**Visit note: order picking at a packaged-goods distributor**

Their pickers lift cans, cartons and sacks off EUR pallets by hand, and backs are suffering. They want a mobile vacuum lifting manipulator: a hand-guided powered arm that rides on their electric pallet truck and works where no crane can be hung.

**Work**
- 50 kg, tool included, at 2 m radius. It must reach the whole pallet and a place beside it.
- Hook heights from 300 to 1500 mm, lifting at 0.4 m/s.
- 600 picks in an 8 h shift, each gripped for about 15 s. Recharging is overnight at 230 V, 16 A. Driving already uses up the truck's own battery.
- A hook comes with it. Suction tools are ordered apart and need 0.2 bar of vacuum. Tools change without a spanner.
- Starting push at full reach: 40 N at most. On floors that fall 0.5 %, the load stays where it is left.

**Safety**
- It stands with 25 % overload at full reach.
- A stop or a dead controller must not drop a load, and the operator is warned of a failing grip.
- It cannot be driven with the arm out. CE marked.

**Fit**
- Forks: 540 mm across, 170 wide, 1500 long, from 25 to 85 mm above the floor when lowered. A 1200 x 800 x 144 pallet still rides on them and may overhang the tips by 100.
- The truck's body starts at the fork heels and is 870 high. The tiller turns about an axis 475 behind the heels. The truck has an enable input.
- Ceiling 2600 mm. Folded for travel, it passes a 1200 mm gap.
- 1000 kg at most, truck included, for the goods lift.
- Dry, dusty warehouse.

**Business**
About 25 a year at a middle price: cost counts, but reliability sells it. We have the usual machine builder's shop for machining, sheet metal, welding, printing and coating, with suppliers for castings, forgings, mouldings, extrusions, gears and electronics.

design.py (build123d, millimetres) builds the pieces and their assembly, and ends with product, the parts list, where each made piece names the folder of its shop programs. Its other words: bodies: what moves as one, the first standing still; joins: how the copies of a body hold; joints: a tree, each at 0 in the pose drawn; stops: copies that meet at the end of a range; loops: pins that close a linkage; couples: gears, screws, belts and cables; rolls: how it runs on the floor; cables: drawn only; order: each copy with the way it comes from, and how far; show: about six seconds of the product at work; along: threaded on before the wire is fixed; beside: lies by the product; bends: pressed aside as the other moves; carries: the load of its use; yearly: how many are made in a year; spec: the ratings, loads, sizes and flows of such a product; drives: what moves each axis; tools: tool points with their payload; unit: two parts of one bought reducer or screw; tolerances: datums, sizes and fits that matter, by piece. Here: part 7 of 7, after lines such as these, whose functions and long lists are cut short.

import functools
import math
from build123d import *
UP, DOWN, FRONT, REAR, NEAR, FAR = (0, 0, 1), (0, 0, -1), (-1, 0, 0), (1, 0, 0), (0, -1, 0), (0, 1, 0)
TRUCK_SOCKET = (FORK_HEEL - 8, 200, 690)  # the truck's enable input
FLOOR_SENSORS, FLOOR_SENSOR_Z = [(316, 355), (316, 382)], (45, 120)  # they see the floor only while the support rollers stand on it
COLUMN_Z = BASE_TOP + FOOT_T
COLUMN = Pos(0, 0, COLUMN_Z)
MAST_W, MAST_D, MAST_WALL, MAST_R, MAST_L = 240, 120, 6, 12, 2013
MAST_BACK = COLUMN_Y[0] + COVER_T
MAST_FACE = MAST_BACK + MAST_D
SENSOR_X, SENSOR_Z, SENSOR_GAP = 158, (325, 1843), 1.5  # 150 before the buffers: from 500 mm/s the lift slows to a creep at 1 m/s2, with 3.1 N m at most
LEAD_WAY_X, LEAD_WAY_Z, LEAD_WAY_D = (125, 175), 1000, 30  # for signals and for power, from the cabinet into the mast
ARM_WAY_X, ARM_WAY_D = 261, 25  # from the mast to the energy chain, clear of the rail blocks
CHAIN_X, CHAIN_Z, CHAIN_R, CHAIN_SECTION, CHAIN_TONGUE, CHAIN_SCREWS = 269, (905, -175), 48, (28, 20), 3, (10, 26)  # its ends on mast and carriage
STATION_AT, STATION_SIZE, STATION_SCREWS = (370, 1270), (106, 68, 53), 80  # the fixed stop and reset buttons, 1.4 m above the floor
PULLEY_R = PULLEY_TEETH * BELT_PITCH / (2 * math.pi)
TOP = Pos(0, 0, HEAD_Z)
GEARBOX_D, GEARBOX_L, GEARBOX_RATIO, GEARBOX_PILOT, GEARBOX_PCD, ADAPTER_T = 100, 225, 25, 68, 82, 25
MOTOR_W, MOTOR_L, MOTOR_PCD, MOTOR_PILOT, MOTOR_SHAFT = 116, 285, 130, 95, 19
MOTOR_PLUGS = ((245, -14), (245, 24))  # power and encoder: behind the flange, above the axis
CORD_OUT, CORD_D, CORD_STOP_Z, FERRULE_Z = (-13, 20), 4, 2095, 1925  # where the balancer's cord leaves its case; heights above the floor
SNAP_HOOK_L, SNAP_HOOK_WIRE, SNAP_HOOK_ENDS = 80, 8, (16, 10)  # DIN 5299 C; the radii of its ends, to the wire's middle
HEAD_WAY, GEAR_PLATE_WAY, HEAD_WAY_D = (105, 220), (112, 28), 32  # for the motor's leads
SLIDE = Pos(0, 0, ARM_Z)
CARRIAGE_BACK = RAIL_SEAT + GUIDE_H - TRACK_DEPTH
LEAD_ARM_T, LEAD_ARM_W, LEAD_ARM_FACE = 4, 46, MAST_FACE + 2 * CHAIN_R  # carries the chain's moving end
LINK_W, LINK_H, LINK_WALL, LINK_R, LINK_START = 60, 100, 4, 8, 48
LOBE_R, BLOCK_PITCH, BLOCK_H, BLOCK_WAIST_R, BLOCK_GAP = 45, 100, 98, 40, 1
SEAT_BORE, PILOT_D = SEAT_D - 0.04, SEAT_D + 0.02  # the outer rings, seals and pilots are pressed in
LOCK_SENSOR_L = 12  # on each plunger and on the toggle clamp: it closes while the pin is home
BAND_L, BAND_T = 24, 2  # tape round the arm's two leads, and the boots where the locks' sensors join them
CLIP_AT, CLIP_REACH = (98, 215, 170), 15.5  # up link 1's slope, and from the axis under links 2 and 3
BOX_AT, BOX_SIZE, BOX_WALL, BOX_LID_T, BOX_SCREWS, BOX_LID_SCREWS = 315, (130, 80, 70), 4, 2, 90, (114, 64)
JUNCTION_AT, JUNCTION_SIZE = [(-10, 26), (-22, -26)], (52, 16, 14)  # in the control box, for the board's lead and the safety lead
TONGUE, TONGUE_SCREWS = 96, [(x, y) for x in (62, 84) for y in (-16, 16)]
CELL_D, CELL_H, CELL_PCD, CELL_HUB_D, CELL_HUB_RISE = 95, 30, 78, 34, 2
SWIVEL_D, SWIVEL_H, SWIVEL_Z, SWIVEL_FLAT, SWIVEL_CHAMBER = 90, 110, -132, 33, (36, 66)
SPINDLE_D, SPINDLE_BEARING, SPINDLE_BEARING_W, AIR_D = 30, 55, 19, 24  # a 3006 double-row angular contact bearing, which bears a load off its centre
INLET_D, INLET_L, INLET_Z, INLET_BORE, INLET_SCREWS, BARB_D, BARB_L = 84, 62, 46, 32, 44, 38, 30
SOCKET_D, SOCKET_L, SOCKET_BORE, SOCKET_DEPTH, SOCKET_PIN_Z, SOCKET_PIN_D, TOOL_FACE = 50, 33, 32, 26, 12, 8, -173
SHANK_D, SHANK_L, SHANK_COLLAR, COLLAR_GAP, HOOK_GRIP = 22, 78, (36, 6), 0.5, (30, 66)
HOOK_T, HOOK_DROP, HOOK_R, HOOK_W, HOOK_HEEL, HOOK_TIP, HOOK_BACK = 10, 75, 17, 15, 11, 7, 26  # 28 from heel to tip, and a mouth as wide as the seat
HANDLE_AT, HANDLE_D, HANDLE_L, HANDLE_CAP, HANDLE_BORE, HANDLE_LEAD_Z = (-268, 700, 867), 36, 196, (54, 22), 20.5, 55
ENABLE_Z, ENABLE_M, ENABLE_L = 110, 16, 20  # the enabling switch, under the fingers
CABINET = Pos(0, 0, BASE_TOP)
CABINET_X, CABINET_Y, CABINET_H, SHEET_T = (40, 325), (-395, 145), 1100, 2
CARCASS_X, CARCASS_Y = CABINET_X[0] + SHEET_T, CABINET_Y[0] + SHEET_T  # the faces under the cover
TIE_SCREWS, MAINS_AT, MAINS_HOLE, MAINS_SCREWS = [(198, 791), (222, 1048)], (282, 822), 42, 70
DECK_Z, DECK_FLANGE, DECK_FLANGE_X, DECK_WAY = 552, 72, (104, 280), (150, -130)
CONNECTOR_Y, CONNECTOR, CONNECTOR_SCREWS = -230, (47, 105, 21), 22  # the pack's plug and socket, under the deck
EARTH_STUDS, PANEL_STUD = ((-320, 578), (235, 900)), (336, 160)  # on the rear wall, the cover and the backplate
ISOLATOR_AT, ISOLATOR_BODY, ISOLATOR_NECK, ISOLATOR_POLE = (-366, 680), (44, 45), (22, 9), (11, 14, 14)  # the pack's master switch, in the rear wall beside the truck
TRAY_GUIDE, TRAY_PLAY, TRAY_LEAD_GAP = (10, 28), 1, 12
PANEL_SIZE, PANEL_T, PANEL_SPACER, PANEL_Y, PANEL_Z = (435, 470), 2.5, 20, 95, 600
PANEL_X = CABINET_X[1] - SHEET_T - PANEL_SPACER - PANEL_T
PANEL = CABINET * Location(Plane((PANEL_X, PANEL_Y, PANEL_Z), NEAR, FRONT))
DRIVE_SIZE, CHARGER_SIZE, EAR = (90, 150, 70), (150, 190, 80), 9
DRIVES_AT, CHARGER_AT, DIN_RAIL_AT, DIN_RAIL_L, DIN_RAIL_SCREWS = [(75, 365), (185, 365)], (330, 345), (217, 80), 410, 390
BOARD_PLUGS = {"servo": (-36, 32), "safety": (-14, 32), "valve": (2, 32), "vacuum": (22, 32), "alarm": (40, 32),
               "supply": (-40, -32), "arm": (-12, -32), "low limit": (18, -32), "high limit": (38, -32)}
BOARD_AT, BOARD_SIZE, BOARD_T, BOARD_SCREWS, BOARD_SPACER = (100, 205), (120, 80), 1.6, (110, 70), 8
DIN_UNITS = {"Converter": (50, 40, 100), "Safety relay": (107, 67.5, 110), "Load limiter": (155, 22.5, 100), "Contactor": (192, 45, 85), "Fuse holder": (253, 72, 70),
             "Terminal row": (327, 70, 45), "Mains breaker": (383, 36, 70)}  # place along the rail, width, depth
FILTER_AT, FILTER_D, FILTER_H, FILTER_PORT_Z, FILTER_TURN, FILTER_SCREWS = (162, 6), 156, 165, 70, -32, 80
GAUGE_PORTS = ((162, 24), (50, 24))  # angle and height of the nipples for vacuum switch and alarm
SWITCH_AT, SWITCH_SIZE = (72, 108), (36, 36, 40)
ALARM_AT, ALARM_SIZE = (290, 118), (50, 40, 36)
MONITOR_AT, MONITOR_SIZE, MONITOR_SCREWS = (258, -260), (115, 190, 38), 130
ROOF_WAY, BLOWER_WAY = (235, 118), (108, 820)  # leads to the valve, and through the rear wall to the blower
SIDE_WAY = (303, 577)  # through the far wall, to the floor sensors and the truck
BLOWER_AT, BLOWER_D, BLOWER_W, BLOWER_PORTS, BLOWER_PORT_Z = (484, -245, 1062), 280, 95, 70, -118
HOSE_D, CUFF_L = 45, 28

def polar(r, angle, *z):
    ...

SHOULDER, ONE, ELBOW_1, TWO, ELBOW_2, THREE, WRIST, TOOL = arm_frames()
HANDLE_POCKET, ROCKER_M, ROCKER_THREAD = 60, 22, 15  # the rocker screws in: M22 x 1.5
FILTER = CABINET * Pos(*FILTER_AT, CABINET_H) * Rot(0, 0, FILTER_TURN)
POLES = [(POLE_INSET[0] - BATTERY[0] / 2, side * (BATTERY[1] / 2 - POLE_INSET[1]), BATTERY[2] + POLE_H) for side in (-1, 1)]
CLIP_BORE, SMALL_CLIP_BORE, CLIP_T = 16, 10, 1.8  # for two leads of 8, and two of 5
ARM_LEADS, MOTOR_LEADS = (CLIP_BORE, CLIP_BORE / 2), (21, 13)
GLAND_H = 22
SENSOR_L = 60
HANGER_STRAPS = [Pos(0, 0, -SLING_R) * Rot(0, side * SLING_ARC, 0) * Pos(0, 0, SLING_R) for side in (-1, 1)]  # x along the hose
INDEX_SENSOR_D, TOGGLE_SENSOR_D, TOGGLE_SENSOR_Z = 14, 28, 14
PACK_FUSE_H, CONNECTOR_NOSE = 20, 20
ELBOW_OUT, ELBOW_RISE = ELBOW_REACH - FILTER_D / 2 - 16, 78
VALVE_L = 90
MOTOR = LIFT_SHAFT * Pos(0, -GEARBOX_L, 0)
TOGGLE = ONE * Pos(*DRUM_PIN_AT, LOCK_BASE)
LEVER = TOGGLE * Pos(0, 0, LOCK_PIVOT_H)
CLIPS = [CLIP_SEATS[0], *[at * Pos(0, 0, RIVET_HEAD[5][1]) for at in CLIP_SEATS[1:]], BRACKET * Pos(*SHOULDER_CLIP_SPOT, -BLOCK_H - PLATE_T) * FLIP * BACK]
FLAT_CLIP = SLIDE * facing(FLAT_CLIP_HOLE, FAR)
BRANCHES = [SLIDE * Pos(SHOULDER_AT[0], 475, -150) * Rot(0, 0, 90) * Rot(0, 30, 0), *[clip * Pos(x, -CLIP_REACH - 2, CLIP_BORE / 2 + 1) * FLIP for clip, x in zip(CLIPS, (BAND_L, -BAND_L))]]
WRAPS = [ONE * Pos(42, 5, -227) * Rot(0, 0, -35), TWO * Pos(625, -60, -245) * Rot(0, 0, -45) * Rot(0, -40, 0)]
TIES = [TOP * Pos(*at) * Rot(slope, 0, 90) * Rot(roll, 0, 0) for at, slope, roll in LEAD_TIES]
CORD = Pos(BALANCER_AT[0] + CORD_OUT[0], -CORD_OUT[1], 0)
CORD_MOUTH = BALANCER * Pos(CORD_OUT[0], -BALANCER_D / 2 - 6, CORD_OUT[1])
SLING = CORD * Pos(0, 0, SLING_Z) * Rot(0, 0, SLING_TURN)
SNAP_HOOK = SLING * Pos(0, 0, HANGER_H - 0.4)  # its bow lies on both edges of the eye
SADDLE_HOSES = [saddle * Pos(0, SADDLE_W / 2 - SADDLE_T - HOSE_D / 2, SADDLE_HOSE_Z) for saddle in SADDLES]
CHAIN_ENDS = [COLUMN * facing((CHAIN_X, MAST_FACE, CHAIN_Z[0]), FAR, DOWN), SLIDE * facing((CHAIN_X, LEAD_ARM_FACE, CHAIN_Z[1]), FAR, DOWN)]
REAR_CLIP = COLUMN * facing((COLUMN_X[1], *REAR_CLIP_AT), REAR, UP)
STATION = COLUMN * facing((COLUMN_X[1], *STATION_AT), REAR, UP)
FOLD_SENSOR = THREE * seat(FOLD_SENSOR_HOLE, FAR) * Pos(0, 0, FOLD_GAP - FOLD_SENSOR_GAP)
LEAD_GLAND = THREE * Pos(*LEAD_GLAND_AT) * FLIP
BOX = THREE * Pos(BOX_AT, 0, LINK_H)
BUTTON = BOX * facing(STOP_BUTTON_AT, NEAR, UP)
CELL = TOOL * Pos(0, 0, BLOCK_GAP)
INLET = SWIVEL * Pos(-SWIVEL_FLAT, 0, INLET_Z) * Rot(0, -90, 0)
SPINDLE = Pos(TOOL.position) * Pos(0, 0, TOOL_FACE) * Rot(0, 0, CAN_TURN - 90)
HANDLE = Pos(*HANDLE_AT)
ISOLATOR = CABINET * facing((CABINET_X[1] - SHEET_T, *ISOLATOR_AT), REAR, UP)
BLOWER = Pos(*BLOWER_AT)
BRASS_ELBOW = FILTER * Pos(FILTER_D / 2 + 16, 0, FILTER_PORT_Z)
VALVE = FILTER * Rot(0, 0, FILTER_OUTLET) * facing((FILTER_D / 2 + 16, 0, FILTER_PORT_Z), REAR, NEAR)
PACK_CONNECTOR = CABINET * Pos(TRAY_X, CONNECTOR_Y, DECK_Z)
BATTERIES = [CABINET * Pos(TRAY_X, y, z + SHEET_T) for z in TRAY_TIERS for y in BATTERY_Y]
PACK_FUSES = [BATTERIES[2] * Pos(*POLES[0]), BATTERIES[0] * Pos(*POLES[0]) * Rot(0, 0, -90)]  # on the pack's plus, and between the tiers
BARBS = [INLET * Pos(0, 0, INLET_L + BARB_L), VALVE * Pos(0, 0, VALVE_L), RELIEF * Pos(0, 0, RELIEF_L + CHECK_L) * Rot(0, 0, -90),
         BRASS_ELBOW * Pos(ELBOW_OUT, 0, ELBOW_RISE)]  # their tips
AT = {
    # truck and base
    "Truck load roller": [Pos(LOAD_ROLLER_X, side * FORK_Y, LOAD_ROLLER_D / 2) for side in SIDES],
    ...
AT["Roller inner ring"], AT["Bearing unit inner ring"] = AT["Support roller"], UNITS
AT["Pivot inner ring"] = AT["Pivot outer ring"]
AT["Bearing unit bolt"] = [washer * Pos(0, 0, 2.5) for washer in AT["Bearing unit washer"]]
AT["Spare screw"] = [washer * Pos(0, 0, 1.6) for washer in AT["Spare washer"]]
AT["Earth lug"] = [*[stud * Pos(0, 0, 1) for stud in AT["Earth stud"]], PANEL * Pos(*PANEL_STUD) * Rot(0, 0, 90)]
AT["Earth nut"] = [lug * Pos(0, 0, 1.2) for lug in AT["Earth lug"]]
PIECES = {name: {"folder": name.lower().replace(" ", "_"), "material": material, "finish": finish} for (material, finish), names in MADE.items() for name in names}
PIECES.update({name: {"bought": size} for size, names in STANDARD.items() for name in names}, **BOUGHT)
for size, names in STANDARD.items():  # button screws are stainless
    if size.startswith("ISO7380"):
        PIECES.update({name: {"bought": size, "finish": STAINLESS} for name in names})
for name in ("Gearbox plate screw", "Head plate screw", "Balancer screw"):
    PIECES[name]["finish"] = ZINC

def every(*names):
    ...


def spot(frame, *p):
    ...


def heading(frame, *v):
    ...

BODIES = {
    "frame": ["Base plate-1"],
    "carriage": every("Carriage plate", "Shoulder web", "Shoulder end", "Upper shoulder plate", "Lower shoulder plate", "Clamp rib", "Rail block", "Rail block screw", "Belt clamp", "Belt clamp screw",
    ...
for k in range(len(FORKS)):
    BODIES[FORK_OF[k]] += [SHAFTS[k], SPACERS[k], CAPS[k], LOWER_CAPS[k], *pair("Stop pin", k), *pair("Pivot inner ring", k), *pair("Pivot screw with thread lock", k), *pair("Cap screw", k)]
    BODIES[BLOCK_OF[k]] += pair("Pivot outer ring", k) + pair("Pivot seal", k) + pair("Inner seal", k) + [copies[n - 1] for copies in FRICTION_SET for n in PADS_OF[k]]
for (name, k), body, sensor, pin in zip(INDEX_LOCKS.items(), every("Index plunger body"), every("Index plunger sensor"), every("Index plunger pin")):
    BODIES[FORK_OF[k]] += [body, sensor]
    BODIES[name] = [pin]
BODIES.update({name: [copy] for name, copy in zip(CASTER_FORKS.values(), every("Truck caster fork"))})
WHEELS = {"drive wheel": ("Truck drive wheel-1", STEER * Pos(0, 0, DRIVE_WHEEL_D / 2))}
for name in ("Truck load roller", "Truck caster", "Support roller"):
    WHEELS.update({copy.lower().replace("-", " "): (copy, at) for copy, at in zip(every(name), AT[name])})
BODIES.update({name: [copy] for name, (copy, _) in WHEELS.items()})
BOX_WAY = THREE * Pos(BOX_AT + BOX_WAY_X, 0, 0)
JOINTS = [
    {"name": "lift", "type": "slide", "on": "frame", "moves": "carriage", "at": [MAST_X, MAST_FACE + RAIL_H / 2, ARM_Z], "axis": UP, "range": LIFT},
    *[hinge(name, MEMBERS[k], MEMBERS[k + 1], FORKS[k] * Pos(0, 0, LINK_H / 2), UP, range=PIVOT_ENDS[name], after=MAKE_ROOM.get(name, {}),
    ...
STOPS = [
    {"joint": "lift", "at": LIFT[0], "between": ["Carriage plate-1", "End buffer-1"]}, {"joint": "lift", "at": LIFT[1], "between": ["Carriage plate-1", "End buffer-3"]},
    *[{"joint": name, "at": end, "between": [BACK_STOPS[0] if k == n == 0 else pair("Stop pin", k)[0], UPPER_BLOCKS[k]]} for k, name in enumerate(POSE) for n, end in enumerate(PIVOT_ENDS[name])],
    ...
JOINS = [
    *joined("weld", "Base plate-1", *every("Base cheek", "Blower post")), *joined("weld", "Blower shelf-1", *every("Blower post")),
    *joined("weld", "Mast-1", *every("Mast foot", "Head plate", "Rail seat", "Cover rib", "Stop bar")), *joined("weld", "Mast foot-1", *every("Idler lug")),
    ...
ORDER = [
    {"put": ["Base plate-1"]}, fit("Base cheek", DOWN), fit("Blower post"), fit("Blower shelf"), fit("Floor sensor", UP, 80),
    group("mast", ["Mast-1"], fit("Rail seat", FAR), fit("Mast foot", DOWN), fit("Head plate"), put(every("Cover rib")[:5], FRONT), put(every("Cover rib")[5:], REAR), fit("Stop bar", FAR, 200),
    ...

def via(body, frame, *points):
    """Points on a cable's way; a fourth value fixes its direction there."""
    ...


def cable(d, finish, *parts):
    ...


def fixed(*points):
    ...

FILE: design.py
def din_terminal(name, row, shift=0):
    u, _, depth = DIN_UNITS[name]
    return u + shift, DIN_RAIL_AT[1] + 36 * row, 0.65 * depth


def strip_terminal(at, size, shift):
    return at[0] + shift, at[1] - size[1] / 2 + 16, size[2] + 12


def plug(name):
    return BOARD_AT[0] + BOARD_PLUGS[name][0], BOARD_AT[1] + BOARD_PLUGS[name][1], BOARD_SPACER - PANEL_T + BOARD_T


def into(terminal, lane):
    """The last straight of a lead, square into a terminal on the backplate."""
    return via("frame", PANEL, (*terminal[:2], lane, DOWN), (*terminal, DOWN))


def wire(d, finish, start, end, lane):
    """From one terminal on the backplate to another, arching over what lies between."""
    rise = min(math.dist(start[:2], end[:2]) / 2, 45)
    return cable(d, finish, via("frame", PANEL, (*start, UP), (*start[:2], lane, UP), ((start[0] + end[0]) / 2, (start[1] + end[1]) / 2, lane + rise)), into(end, lane))


def pole(battery, end, side, way):
    """Where a lead's lug leaves a pole, on that side. end: 0 for plus, which is the near pole, and 1 for minus."""
    return via("frame", BATTERIES[battery] * Pos(*POLES[end]), (10 * side[0], 10 * side[1], 5, way))


def coupler(side, end):
    """Where a lead meets the pack's plug (end -1) or its socket (end 1)."""
    return via("frame", PACK_CONNECTOR, (10 * side, end * CONNECTOR[1] / 2, -CONNECTOR[2] / 2, FAR))


def in_cabinet(*points):
    return via("frame", CABINET, *points)


def inlet_earth(shift):
    return in_cabinet((MAINS_AT[0] + shift, MAINS_BACK, MAINS_AT[1] + 10, FAR))


def earth_lug(n, way):
    return via("frame", AT["Earth lug"][n], (21, 0, 2.5, way))


def isolator_pole(side, way):
    """The last or the first straight of a lead."""
    ends = [(side * ISOLATOR_POLE[0], 0, -ISOLATOR_BODY[1] - ISOLATOR_POLE[2] - out, way) for out in (40, 0)]
    return via("frame", ISOLATOR, *(ends if way == UP else ends[::-1]))


def through_wall(x, z, way):
    """Between the cabinet and the mast."""
    ends = (CABINET_Y[1] - 12, MAST_BACK + MAST_WALL + 6)
    return fixed(*[(x, y, COLUMN_Z + LEAD_WAY_Z + z, way) for y in (ends if way == FAR else ends[::-1])])


def in_chain(s):
    """Down from the mast, round the energy chain's bend, and up to the carriage."""
    x, middle, bend = CHAIN_X + s, CHAIN_SECTION[1] / 2, 605
    return [*via("frame", CHAIN_ENDS[0], (25, -s, middle, REAR)), *fixed((x, MAST_FACE + middle, bend, DOWN), (x, MAST_FACE + middle + CHAIN_R, bend - CHAIN_R, FAR)),
            *via("carriage", SLIDE, (x, LEAD_ARM_FACE + middle, -330, UP)), *via("carriage", CHAIN_ENDS[1], (25, -s, middle, FRONT))]


def in_clip(body, clip, side, height=CLIP_BORE):
    return via(body, clip, *[(x, side * CLIP_BORE / 4 - CLIP_REACH - 2, height / 2 + 1, FRONT) for x in (8, -8)])


def in_band(body, band, side):
    return via(body, band, *[(x * BAND_L / 2, side * CLIP_BORE / 4, 0, REAR) for x in (-1, 1)])


def motor_lead(d, finish, plug_z, shift, side, terminal):
    (way_x, way_z), x = GEAR_PLATE_WAY, LEAD_WAY_X[1] + shift
    return cable(d, finish, via("frame", MOTOR, (-MOTOR_W / 2 - 14, 34 - MOTOR_PLUGS[0][0], plug_z, FAR)),
                 *[via("frame", tie, (0, side * (MOTOR_LEADS[0] - d) / 2, 0, REAR)) for tie in TIES], via("frame", TOP, (way_x + shift, -12, way_z, FAR), (way_x + shift, 60, way_z, FAR),
                     (HEAD_WAY[0] + shift, HEAD_WAY[1] - 55, 55, FAR), (HEAD_WAY[0] + shift, HEAD_WAY[1], 0, DOWN), (HEAD_WAY[0] + shift, HEAD_WAY[1], -80, DOWN)),
                 fixed((x, 225, 1190, DOWN)), through_wall(x, 0, NEAR), fixed((x - 35, 75 - 3 * shift, 1085)), into(terminal, 125))


def arm_lead(side, start, end):
    """From the cabinet through the mast, along the energy chain, behind the belt, and under the pivots to the control box."""
    s, way_z = 4.5 * side, COLUMN_Z + LEAD_WAY_Z
    return cable(8, LEAD, via("frame", PANEL, (*start, UP), (*start[:2], 150 + 3 * s, UP)), fixed((LEAD_WAY_X[0] - 15 + s, 70, 1075)), through_wall(LEAD_WAY_X[0] + s, 0, FAR),
                 fixed((190, 212 - s, way_z - 45 + s), (ARM_WAY_X + s, MAST_FACE - 14, way_z, FAR), (ARM_WAY_X + s, MAST_FACE + 4, way_z, FAR), (265 + s, 308, way_z - 30, DOWN)),
                 via("frame", CHAIN_ENDS[0], (0, -s, CHAIN_SECTION[1] / 2, REAR)), in_chain(s), via("carriage", CHAIN_ENDS[1], (-30, -s, CHAIN_SECTION[1] / 2, FRONT)),
                 via("carriage", SLIDE, (267 + s, 356, s / 2 - 93)), in_clip("carriage", FLAT_CLIP, -side, ARM_LEADS[1]),
                 via("carriage", SLIDE, (175, 348, s - 90), (116 - s / 2, 361 - s, s / 2 - 128)), in_clip("carriage", CLIPS[3], side),
                 in_band("carriage", BRANCHES[0], side), via("carriage", SLIDE, (85 - s / 2, 540, -186 - s)),
                 in_band("link 1", WRAPS[0], side), via("link 1", ONE, (112, s, -145)), in_band("link 1", BRANCHES[1], side), in_clip("link 1", CLIPS[0], side),
                 via("link 1", ONE, (210 + s / 2, s - 20, -35), (216 + s, s - 55, s / 2 - 122)), via("link 2", TWO, (15, 60 + s, s - 88)),  # long enough to pass round both plungers
                 in_clip("link 2", CLIPS[1], side), in_band("link 2", BRANCHES[2], side), via("link 2", TWO, (330, s, -45), (466, 6 + s, -151), (570, s - 20, -262)),
                 in_band("link 2", WRAPS[1], side), via("link 3", THREE, (88, s - 65, -175), (105, s - 12, -55)), in_clip("link 3", CLIPS[2], side),
                 via("link 3", BOX_WAY, (-45, s, -48), (s, 0, -8, UP), (s, 0, LINK_H + 8, UP)), end)


def junction(n, shift, way=DOWN):
    """The last or the first stretch of a lead in the control box."""
    x, y = JUNCTION_AT[n]
    ends = [(x + shift - 4, 0.4 * y, 56), (x + shift, y, BOX_WALL + JUNCTION_SIZE[2], way)]
    return via("link 3", BOX, *(ends if way == DOWN else ends[::-1]))


def lock_lead(body, sensor, d, way, branch, *parts):
    """From a lock's sensor to the safety lead, tied along the link on adhesive mounts that are not drawn"""
    end, side = branch
    return cable(4, LEAD, via(body, sensor, (*[v * d / 2 for v in way[:2]], LOCK_SENSOR_L / 2, way)), *parts,
                 via(body, BRANCHES[end], (side, -CLIP_BORE / 2 - BAND_T, 0, FAR)))


def limit_lead(z, side, name):
    return cable(5, LEAD, via("frame", COLUMN, (SENSOR_X, CARRIAGE_BACK - SENSOR_GAP - SENSOR_L, z, NEAR), (SENSOR_X - 15, 220, z - 45 * side), (LEAD_WAY_X[0] - 20, 215, LEAD_WAY_Z + 70 * side)),
                 through_wall(LEAD_WAY_X[0], 8 * side, NEAR), fixed((LEAD_WAY_X[0] - 45, 60, 1090 + 12 * side)), into(plug(name), 185 + 8 * side))


def roof_lead(start, shift, terminal, lane):
    x, y = ROOF_WAY[0] + shift[0], ROOF_WAY[1] + shift[1]
    return cable(5, LEAD, start, in_cabinet((x, y, CABINET_H + 8, DOWN), (x, y, CABINET_H - 20, DOWN)), fixed((267 - lane, 100, 1000)), into(terminal, lane))


def side_lead(start, shift, terminal):
    """In through the cabinet's far wall, to the safety relay."""
    x, z = SIDE_WAY[0] + shift[0], SIDE_WAY[1] + shift[1]
    return cable(5, LEAD, start, in_cabinet((x, CABINET_Y[1] + 8, z, NEAR), (x, CABINET_Y[1] - 12, z, NEAR), (x - 60, 85, z + 4), (150, 30 - terminal, z + 25)),
                 into(din_terminal("Safety relay", -1, terminal), 120))


def floor_lead(k, side):
    x, y = FLOOR_SENSORS[k]
    return side_lead(fixed((x, y, FLOOR_SENSOR_Z[1], UP)) + via("frame", REAR_CLIP, *[(u, side * SMALL_CLIP_BORE / 4 - CLIP_REACH - 2, SMALL_CLIP_BORE / 2 + 1, REAR) for u in (-8, 8)])
                     + fixed((304, 280 - 4 * side, 655 - 4 * side)), (3.2 * side, 0), 3.5 * side - 8)


def deck_way(shift):
    return via("frame", CABINET, *[(DECK_WAY[0] + shift, DECK_WAY[1], DECK_Z + z, UP) for z in (-6, 10)])


LEAD, PLUS, MINUS, LOW_VOLTS, EARTH = "black rubber", "red plastic", "black plastic", "#27479b plastic", "#9cbf2e plastic"
SERVO_AT, BLOWER_DRIVE_AT = [functools.partial(strip_terminal, at, DRIVE_SIZE) for at in DRIVES_AT]
CHARGER = functools.partial(strip_terminal, CHARGER_AT, CHARGER_SIZE)
TRAY_GAP_Y, MAINS_BACK = CARCASS_Y + TRAY_LEAD_GAP / 2, CARCASS_Y + 48
# Rails. 230 V 16 A: mains inlet -> mains breaker -> charger.
#     Earth, 2.5 mm2: inlet -> the terminal row's earth ways -> charger, the backplate's stud and the shell's stud; inlet -> the cover's stud.
#   48 V 80 Ah: four batteries in series, 16 mm2, with 100 A on each tier's plus pole; plus -> plug -> isolator -> the fuse holder's busbar; minus -> plug -> terminal row.
#     The isolator is turned by hand from outside, and ends everything, the vacuum too.
#     63 A fuse -> contactor -> servo drive (25 A rated, 55 A peak, 10 mm2) -> orange lead: motor and its 24 V brake; green lead: encoder.
#     25 A fuse -> blower drive (17 A, 4 mm2) -> blower motor. It is fed ahead of the contactor, and keeps its last command down to 42 V, so that neither a stop nor a dead board ends the vacuum.
#     6 A fuse -> converter, and the battery monitor. Its key and cut-off switch the converter, with the blower drive's running contact across them: nothing goes off
#       until the load is set down and released. 40 A fuse <- charger (30 A, 6 mm2).
#   24 V 5 A from the converter: safety relay, load limiter, and control board (0.6 A).
#     The arm's safety lead (screened, 18 cores) -> junction block -> stop button, enabling switch, fold sensor, and the load cell's second bridge, which goes to the load limiter.
#       The sensors of the three plungers and the toggle clamp join it at its branches, in series with the fold sensor: "arm parked".
#     Safety relay, in: both stop buttons (two channels; the station's lead has the reset); enabling switch; "arm parked"; both floor sensors; the contactor's mirror contact;
#       the charger's drive-away contact; the load limiter; both contacts of the servo drive's load torque monitor;
#       "hook empty" from the board, which is 24 V, so that a cut wire or a dead board holds the truck.
#     Out: both channels of safe torque off, the brake's 24 V, and the contactor's coil, only while the support rollers are on the floor and no stop is pressed; "lift free" to the board;
#       raising, only under 60 kg on the load limiter (it would tip at 97) and under 2.8 N m of load torque (73 kg, or a link caught under something);
#       lowering, only while the belt bears the arm: the monitor opens 150 N under the weight that the cell reads, and always under 1.15 N m; the drive never pulls downward;
#       more than a creep, only while the enabling switch is held in its middle position;
#       the truck's enable input (drive and fork lift), only while the arm is parked, the hook is empty, the charger is off the mains and no stop is pressed.
#     The monitor leaves out the torque that speeds the rotor up or slows it, so the drive has its peak for that. A barred direction leaves the other free.
#   Control board: speed and enable -> servo drive, and on by the same bus -> blower drive; 24 V 0.35 A -> release valve; inputs from the vacuum switch and both limit sensors;
#     5 V 50 mA -> the other arm lead -> junction block -> the load cell's first bridge, and the handle's rocker.
#     24 V and the release valve's signal -> vacuum alarm. A grip's vacuum arms it and a release resets it, so it is silent when idle, in hook work and at a set-down.
#       While armed it sounds if the vacuum decays, and at once, from its own cell, if the 24 V fails; the non-return valve then shuts, and the release valve stays shut.
#   The truck has its own 24 V battery, drive and brake, wired as bought.
CABLES = [
    cable(HOSE_D, LEAD, via("frame", BRASS_ELBOW, (ELBOW_OUT, 0, ELBOW_RISE, UP)),
          fixed((245, -60, 1428), (164, -66, 1525)), *[via("hose hanger", SLING * at, (0, 0, 0, REAR)) for at in (HANGER_STRAPS[0], Pos(), HANGER_STRAPS[1])],
          fixed((6, 70, 1465), (0, 150, 1335, FAR), (-5, 267, 1390), (-5, 370, 1482), (5, 480, 1520)),
          via("link 1", ONE, (20, 105, 322), (82, 90, 292), (112, 68, 225), (138, 34, 176)), via("link 1", SADDLE_HOSES[0], (-20, 0, 0, FRONT), (-50, 0, 0, FRONT)), via("link 1", ONE, (300, 42, 160)),
          via("link 2", TWO, (-10, 80, 132), (120, 64, 122), (300, 45, 135)), via("link 2", SADDLE_HOSES[1], (-50, 0, 0, REAR), (50, 0, 0, REAR)), via("link 2", TWO, (745, 10, 165)),
          via("link 3", THREE, (-100, 30, 148), (-20, 90, 65), (208, 98, -43)), via("head", TOOL, (-290, -10, -140), (-215, 5, -160), (-165, 0, -95)),
          via("head", INLET, (0, 0, INLET_L + BARB_L, DOWN))),
    cable(HOSE_D, LEAD, via("frame", VALVE, (0, 0, VALVE_L, UP)),  # it keeps out of the tiller's sweep
          fixed((370, 135, 1282), (430, 60, 1280), (490, -60, 1272), (550, -125, 1255), (580, -115, 1195), (582, -30, 1140), (575, 110, 1080), (530, 240, 1000), (460, 285, 955)),
          via("frame", BARBS[2], (0, 0, 25, DOWN), (0, 0, 0, DOWN))),
    cable(CORD_D, "#9a9da0 plastic", via("frame", CORD_MOUTH, (0, 0, 0, NEAR)), via("hose hanger", CORD, (0, 0, CORD_STOP_Z, DOWN), (0, 0, FERRULE_Z, DOWN)),
          via("hose hanger", SNAP_HOOK, (0, 0, SNAP_HOOK_L - SNAP_HOOK_WIRE, DOWN))),
    cable(CHAIN_SECTION[1], "black plastic", in_chain(0)),  # the energy chain, drawn round
    motor_lead(13, "#f08a1d plastic", MOTOR_PLUGS[0][1], -4.5, -1, SERVO_AT(-16)), motor_lead(8, "#7fc35a plastic", MOTOR_PLUGS[1][1], 7, 1, SERVO_AT(-32)),
    arm_lead(-1, plug("arm"), junction(0, -15)), arm_lead(1, din_terminal("Safety relay", 1, 7), junction(1, 9)),
    cable(4, LEAD, via("link 3", AT["Junction block"][1], (21, 4, JUNCTION_SIZE[2], UP)), via("link 3", BUTTON, (0, 19, -39, NEAR))),
    cable(4, LEAD, junction(0, 15, UP)[:1], via("link 3", BOX, (2, 8, 62)), junction(1, 15)[1:]),  # the second bridge and the enabling switch, from the cell's and the handle's leads
    cable(4, LEAD, via("link 3", FOLD_SENSOR, (0, 0, -SENSOR_L, DOWN)), via("link 3", BOX_WAY, (-40, -16, 62), (-7, -7, LINK_H - 10, UP), (-7, -7, LINK_H + 8, UP)), junction(1, -9)),
    lock_lead("carriage", AT["Index plunger sensor"][0], INDEX_SENSOR_D, FRONT, (0, 0), via("carriage", SLIDE, (98, 525, -134), (116, 492, -143))),
    lock_lead("link 1", TOGGLE * Pos(0, 0, TOGGLE_SENSOR_Z), TOGGLE_SENSOR_D, NEAR, (1, -6), via("link 1", ONE, (62, -34, 185), (85, -33, 100), (125, -33, -50), (148, -33, -80))),
    lock_lead("link 1", AT["Index plunger sensor"][1], INDEX_SENSOR_D, FAR, (1, 6), via("link 1", ONE, (292, -34, -26, FRONT), (225, -26, -24), (188, -30, -30), (166, -33, -60))),
    lock_lead("link 2", AT["Index plunger sensor"][2], INDEX_SENSOR_D, NEAR, (2, 0), via("link 2", TWO, (-12, -34, -26, REAR), (55, -21, -24), (130, -21, -24), (215, -32, -10))),
    cable(5, LEAD, via("head", CELL, (0, CELL_D / 2 + 14, CELL_H / 2, FAR), (-50, 115, -5)), via("link 3", BOX_WAY, (150, 75, -55), (45, 25, -55), (0, 7.5, -8, UP), (0, 7.5, LINK_H + 8, UP)),
          junction(0, -3)),
    cable(7, LEAD, junction(0, -21, UP), via("link 3", BOX_WAY, (0, -7.5, LINK_H + 8, DOWN), (0, -7.5, LINK_H - 12, DOWN)),
          via("link 3", LEAD_GLAND, (0, 0, -16, UP), (0, 0, GLAND_H, UP)), via("handle", BOX_WAY, (50, -32, -68), (92, -115, -135)), via("handle", HANDLE, (-290, 35, 100), (-125, 15, 60), (-HANDLE_D / 2 - 22, 0, HANDLE_LEAD_Z, REAR))),
    cable(3, LEAD, via("handle", AT["Lead gland"][0], (0, 0, -8, DOWN)), via("handle", HANDLE, (0, -7, ENABLE_Z - 20, UP), (0, -7, HANDLE_L - HANDLE_POCKET, UP))),  # inside the handle
    cable(3, LEAD, via("handle", AT["Lead gland"][0], (0, 0, -8, DOWN)), via("handle", HANDLE, (2, 2, ENABLE_Z - 30, UP), (0, 2, ENABLE_Z - ENABLE_M / 2, UP))),
    limit_lead(SENSOR_Z[0], -1, "low limit"), limit_lead(SENSOR_Z[1], 1, "high limit"),
    roof_lead(via("frame", VALVE, (0, -62, 28, NEAR), (-25, -85, 20), (-55, -30, 20)), (3.2, 0), plug("valve"), 72),
    roof_lead(via("frame", CABINET, (ALARM_AT[0] - ALARM_SIZE[0] / 2, ALARM_AT[1] - 4.6, CABINET_H + 26, FRONT)), (0, -4.6), plug("alarm"), 92),
    roof_lead(via("frame", CABINET, (SWITCH_AT[0] + SWITCH_SIZE[0] / 2, SWITCH_AT[1], CABINET_H + 28, REAR), (ROOF_WAY[0] - 35, ROOF_WAY[1], CABINET_H + 32, REAR)), (-3.2, 0), plug("vacuum"), 52),
    roof_lead(via("frame", STATION, (-STATION_SIZE[0] / 2 - 18, 0, 14, FRONT)) + fixed((306, 335, 1262), (306, 185, 1236, NEAR), (280, 149, 1240, FRONT)), (0, 4.6),
              din_terminal("Safety relay", 1, 17), 135),
    floor_lead(0, 1), floor_lead(1, -1), side_lead(fixed((*TRUCK_SOCKET, FRONT)), (0, 4.6), 4),
    cable(9, LEAD, via("frame", BLOWER, (0, BLOWER_W + 120, 80, FAR), (-70, BLOWER_W + 230, 70)),
          via("frame", CABINET, (CABINET_X[1] + 45, BLOWER_WAY[0], BLOWER_WAY[1] + 60, DOWN), (CABINET_X[1] + 5, *BLOWER_WAY, FRONT), (PANEL_X - 130, *BLOWER_WAY, FRONT)),
          into(BLOWER_DRIVE_AT(-30), 165)),
    cable(6, LEAD, via("frame", CABINET, (*MONITOR_AT, CABINET_H, DOWN), (MONITOR_AT[0] - 30, MONITOR_AT[1], CABINET_H - 32, FRONT), (120, MONITOR_AT[1] - 30, 960, DOWN)),
          fixed((130, -60, 790)), into(din_terminal("Converter", -1), 150)),
    cable(6, LEAD, via("frame", FILTER, (*polar(FILTER_D / 2 + 12, *GAUGE_PORTS[0]), polar(1, GAUGE_PORTS[0][0], 0))),  # the vacuum switch's sensing tube
          in_cabinet((100, 86, CABINET_H + 46), (116, 96, CABINET_H + 58), (130, 99, CABINET_H + 34), (SWITCH_AT[0] + SWITCH_SIZE[0] / 2 + 6, SWITCH_AT[1] - 8, CABINET_H + 12, FRONT))),
    cable(6, LEAD, via("frame", FILTER, (*polar(FILTER_D / 2 + 12, *GAUGE_PORTS[1]), polar(1, GAUGE_PORTS[1][0], 0))),  # and the alarm's
          in_cabinet((ALARM_AT[0], ALARM_AT[1] - ALARM_SIZE[1] / 2 - 6, CABINET_H + 18, FAR))),
    cable(9, LEAD, in_cabinet((MAINS_AT[0], MAINS_BACK, MAINS_AT[1] - 5, FAR), (MAINS_AT[0] - 30, MAINS_BACK + 24, MAINS_AT[1] - 30), (185, -300, 700)), into(din_terminal("Mains breaker", -1), 95)),
    cable(4, EARTH, inlet_earth(7), in_cabinet((270, -305, 815), (225, -272, 765)), into(din_terminal("Terminal row", 1, 29), 70)),
    cable(4, EARTH, inlet_earth(-7), in_cabinet((262, MAINS_BACK + 10, 880, UP), (244, -366, 948)), earth_lug(1, FRONT)),
    cable(4, EARTH, earth_lug(0, REAR), in_cabinet((290, -268, EARTH_STUDS[0][1], FRONT), (245, -262, EARTH_STUDS[0][1] + 5)), into(din_terminal("Terminal row", -1, 26), 55)),
    cable(4, EARTH, earth_lug(2, REAR), via("frame", PANEL, (PANEL_STUD[0], PANEL_STUD[1] + 48, 35), (PANEL_STUD[0], PANEL_STUD[1], 75)), into(din_terminal("Terminal row", 1, 9), 45)),
    # the battery pack
    *[cable(10, PLUS, pole(k, 1, FAR, FAR), pole(k + 1, 0, NEAR, FAR)) for k in (0, 2)],
    cable(10, PLUS, pole(3, 1, NEAR, NEAR), in_cabinet((118, 50, 532, NEAR), (118, -355, 532, NEAR), (118, TRAY_GAP_Y, 490, DOWN), (128, TRAY_GAP_Y, 285, DOWN)),
          via("frame", PACK_FUSES[1], (22, 0, PACK_FUSE_H / 2, FRONT))),
    cable(10, PLUS, via("frame", PACK_FUSES[0], (22, 0, PACK_FUSE_H / 2, REAR)), in_cabinet((183, -322, 532)), coupler(-1, -1)),
    cable(10, MINUS, pole(1, 1, REAR, REAR), in_cabinet((272, 45, 272, NEAR), (272, -270, 272, NEAR), (272, -355, 258, NEAR), (272, TRAY_GAP_Y, 290, UP), (272, TRAY_GAP_Y, 485, UP), (250, -362, 524), (210, -320, 540)),
          coupler(1, -1)),
    cable(10, PLUS, coupler(-1, 1), in_cabinet((165, -150, 530)), deck_way(-5.5), in_cabinet((135, -190, 615), (150, -320, 655)), isolator_pole(-1, UP)),
    cable(10, PLUS, isolator_pole(1, DOWN), in_cabinet((135, -325, 700), (115, -215, 680)), into(din_terminal("Fuse holder", -1), 115)),
    cable(10, MINUS, coupler(1, 1), in_cabinet((188, -132, 528)), deck_way(5.5), fixed((165, -165, 715)), into(din_terminal("Terminal row", -1), 90)),
    # on the backplate
    wire(9, LEAD, din_terminal("Mains breaker", 1), CHARGER(55), 100), wire(5, EARTH, CHARGER(25), din_terminal("Terminal row", 1, 19), 100),
    wire(6, PLUS, CHARGER(-50), din_terminal("Fuse holder", 1, 27), 100), wire(6, MINUS, CHARGER(-20), din_terminal("Terminal row", 1, -3), 100),
    wire(5, LOW_VOLTS, CHARGER(0), din_terminal("Safety relay", -1, -20), 130),
    wire(8, PLUS, din_terminal("Fuse holder", 1, -27), din_terminal("Contactor", 1, 12), 70), wire(8, PLUS, din_terminal("Contactor", 1, -12), SERVO_AT(14), 112),
    wire(8, MINUS, din_terminal("Terminal row", 1, -27), SERVO_AT(30), 140), wire(6, PLUS, din_terminal("Fuse holder", 1, -9), BLOWER_DRIVE_AT(14), 92),
    wire(6, MINUS, din_terminal("Terminal row", 1, -15), BLOWER_DRIVE_AT(30), 105), wire(4, PLUS, din_terminal("Fuse holder", 1, 9), din_terminal("Converter", -1, 12), 112),
    wire(4, MINUS, din_terminal("Terminal row", -1, -20), din_terminal("Converter", -1, -12), 125),
    wire(5, LOW_VOLTS, din_terminal("Converter", 1, -10), plug("supply"), 75), wire(5, LOW_VOLTS, din_terminal("Converter", 1, 10), din_terminal("Safety relay", 1, -18), 85),
    wire(6, LOW_VOLTS, din_terminal("Safety relay", -1, 16), din_terminal("Contactor", -1), 100), wire(6, LOW_VOLTS, din_terminal("Safety relay", 1, -2), SERVO_AT(6.5), 125),
    wire(5, LEAD, plug("safety"), din_terminal("Safety relay", 1, -10), 80), wire(6, LEAD, plug("servo"), SERVO_AT(0), 92), wire(4, LEAD, SERVO_AT(22), BLOWER_DRIVE_AT(-12), 100),
    wire(4, LOW_VOLTS, BLOWER_DRIVE_AT(0), din_terminal("Converter", 1), 130),
    wire(5, LEAD, din_terminal("Safety relay", 1, 27), din_terminal("Load limiter", 1, 7), 80), wire(5, LOW_VOLTS, din_terminal("Load limiter", -1, 7), din_terminal("Safety relay", -1, 27), 76),
]


def seat_fit(*at, size="JS7"):
    return {"at": list(at), "size": size, "position": 0.05, "ra": 1.6}


TOLERANCES = {
    "Pivot block": {"general": "ISO 2768-mK", "datums": [[BLOCK_PITCH / 2, 0, BLOCK_H], [0, SEAT_BORE / 2, BLOCK_H - 10]],
                    "features": [seat_fit(x, SEAT_BORE / 2, z) for x in (0, BLOCK_PITCH) for z in (10, BLOCK_H - 10)]},
    "Wrist block": {"general": "ISO 2768-mK", "datums": [[TONGUE - 10, 0, BLOCK_H], [0, SEAT_BORE / 2, BLOCK_H - 10]], "features": [seat_fit(0, SEAT_BORE / 2, z) for z in (10, BLOCK_H - 10)]},
    "Swivel body": {"general": "ISO 2768-mK", "datums": [[0, SWIVEL_D / 2 - 3, 0]], "features": [seat_fit(0, SPINDLE_BEARING / 2, SPINDLE_BEARING_W / 2, size="H7")]},
}
LIFT_GEARING = GEARBOX_RATIO * 0.94 / PULLEY_R * 1000  # newtons on the belt for each N m of the motor
product = {
    "name": "Mobile vacuum lifting manipulator: hand-guided robot arm, 50 kg, on an electric pallet truck",
    "yearly": 25,
    "pieces": PIECES, "bodies": BODIES, "joins": JOINS, "joints": JOINTS, "stops": STOPS,
    "loops": [{"between": ["lock lever", "lock plunger"], "at": spot(LEVER, 0, 0, 0), "axis": heading(LEVER, *FAR), "type": "slot", "along": heading(LEVER, *REAR)}],
    "bends": [[brush, plate] for brush in every("Slot brush") for plate in every("Upper shoulder plate", "Lower shoulder plate")] + [list(both) for both in zip(every("Slot brush"), every("Shoulder web"))]
    + [["Fold buffer-1", "Fold stop-1"], ["Catch socket-1", "Catch peg-1"]],
    "couples": [
        {"follows": "lift shaft", "drive": "lift", "between": ["Belt clamp-1", "Drive pulley-1"], "belt": "Lift belt-1"},
        {"follows": "idler", "drive": "lift", "between": ["Belt clamp-2", "Idler pulley-1"], "belt": "Lift belt-1"},
        {"follows": "lift rotor", "drive": "lift shaft", "ratio": GEARBOX_RATIO, "between": ["Gearbox input-1", "Gearbox output-1"], "unit": True},
    ],

    # The motor's brake holds the carriage through the belt, whose cords bear some twenty times the load; there is no catch on the rails.
    "drives": [
        {"joint": "lift", "by": ["Motor stator-1", "Motor rotor-1"], "rated": round(3.2 * LIFT_GEARING), "peak": round(6.8 * LIFT_GEARING), "speed": 500, "brake": True},
        {"joint": "drive wheel", "by": ["Truck drive unit-1", "Truck drive wheel-1"], "rated": 90, "peak": 250, "speed": 690, "brake": True},
    ],
    "tools": [{"on": "Hook-1", "at": spot(SPINDLE, 0, 0, -SHANK_L - HOOK_DROP - HOOK_R), "payload_kg": 50}],
    "rolls": {"along": FRONT, "wheels": [[name, copy] for name, (copy, _) in WHEELS.items()], "driven_by": "drive wheel"},
    "carries": [{"on": ["Hook-1"], "newtons": 490}],
    "tolerances": TOLERANCES, "cables": CABLES, "order": ORDER,
    "beside": ["Pallet-1"],  # it stands on the floor over the lowered forks, which lift it for travel
    "show": [
        {"move": {"lift": 450}, "seconds": 1.2},
        {"move": {"shoulder inner": -2, "shoulder outer": -43, "first elbow inner": -28, "first elbow outer": -24, "second elbow inner": 70, "second elbow outer": 35, "wrist": 20}, "seconds": 1.4},
        {"move": {"shoulder inner": 28, "shoulder outer": -4, "first elbow inner": -23, "first elbow outer": -19, "second elbow inner": 144, "second elbow outer": 98, "wrist": 76,
                  "tool swivel": -82}, "seconds": 2},
        {"move": {"lift": -284}, "seconds": 1.6},
        {"move": {"drive wheel": -150}, "seconds": 0.8},
    ],
    "spec": {"grams": 830000, "volts": 48, "watts": 1900, "run_hours": 8,
             "flows": [{"of": "air", "bar": 0.2, "in": spot(SPINDLE, 0, 0, SOCKET_DEPTH + 2), "out": spot(INLET, 0, 0, INLET_L + BARB_L - 2), "bore": 22}]},
}
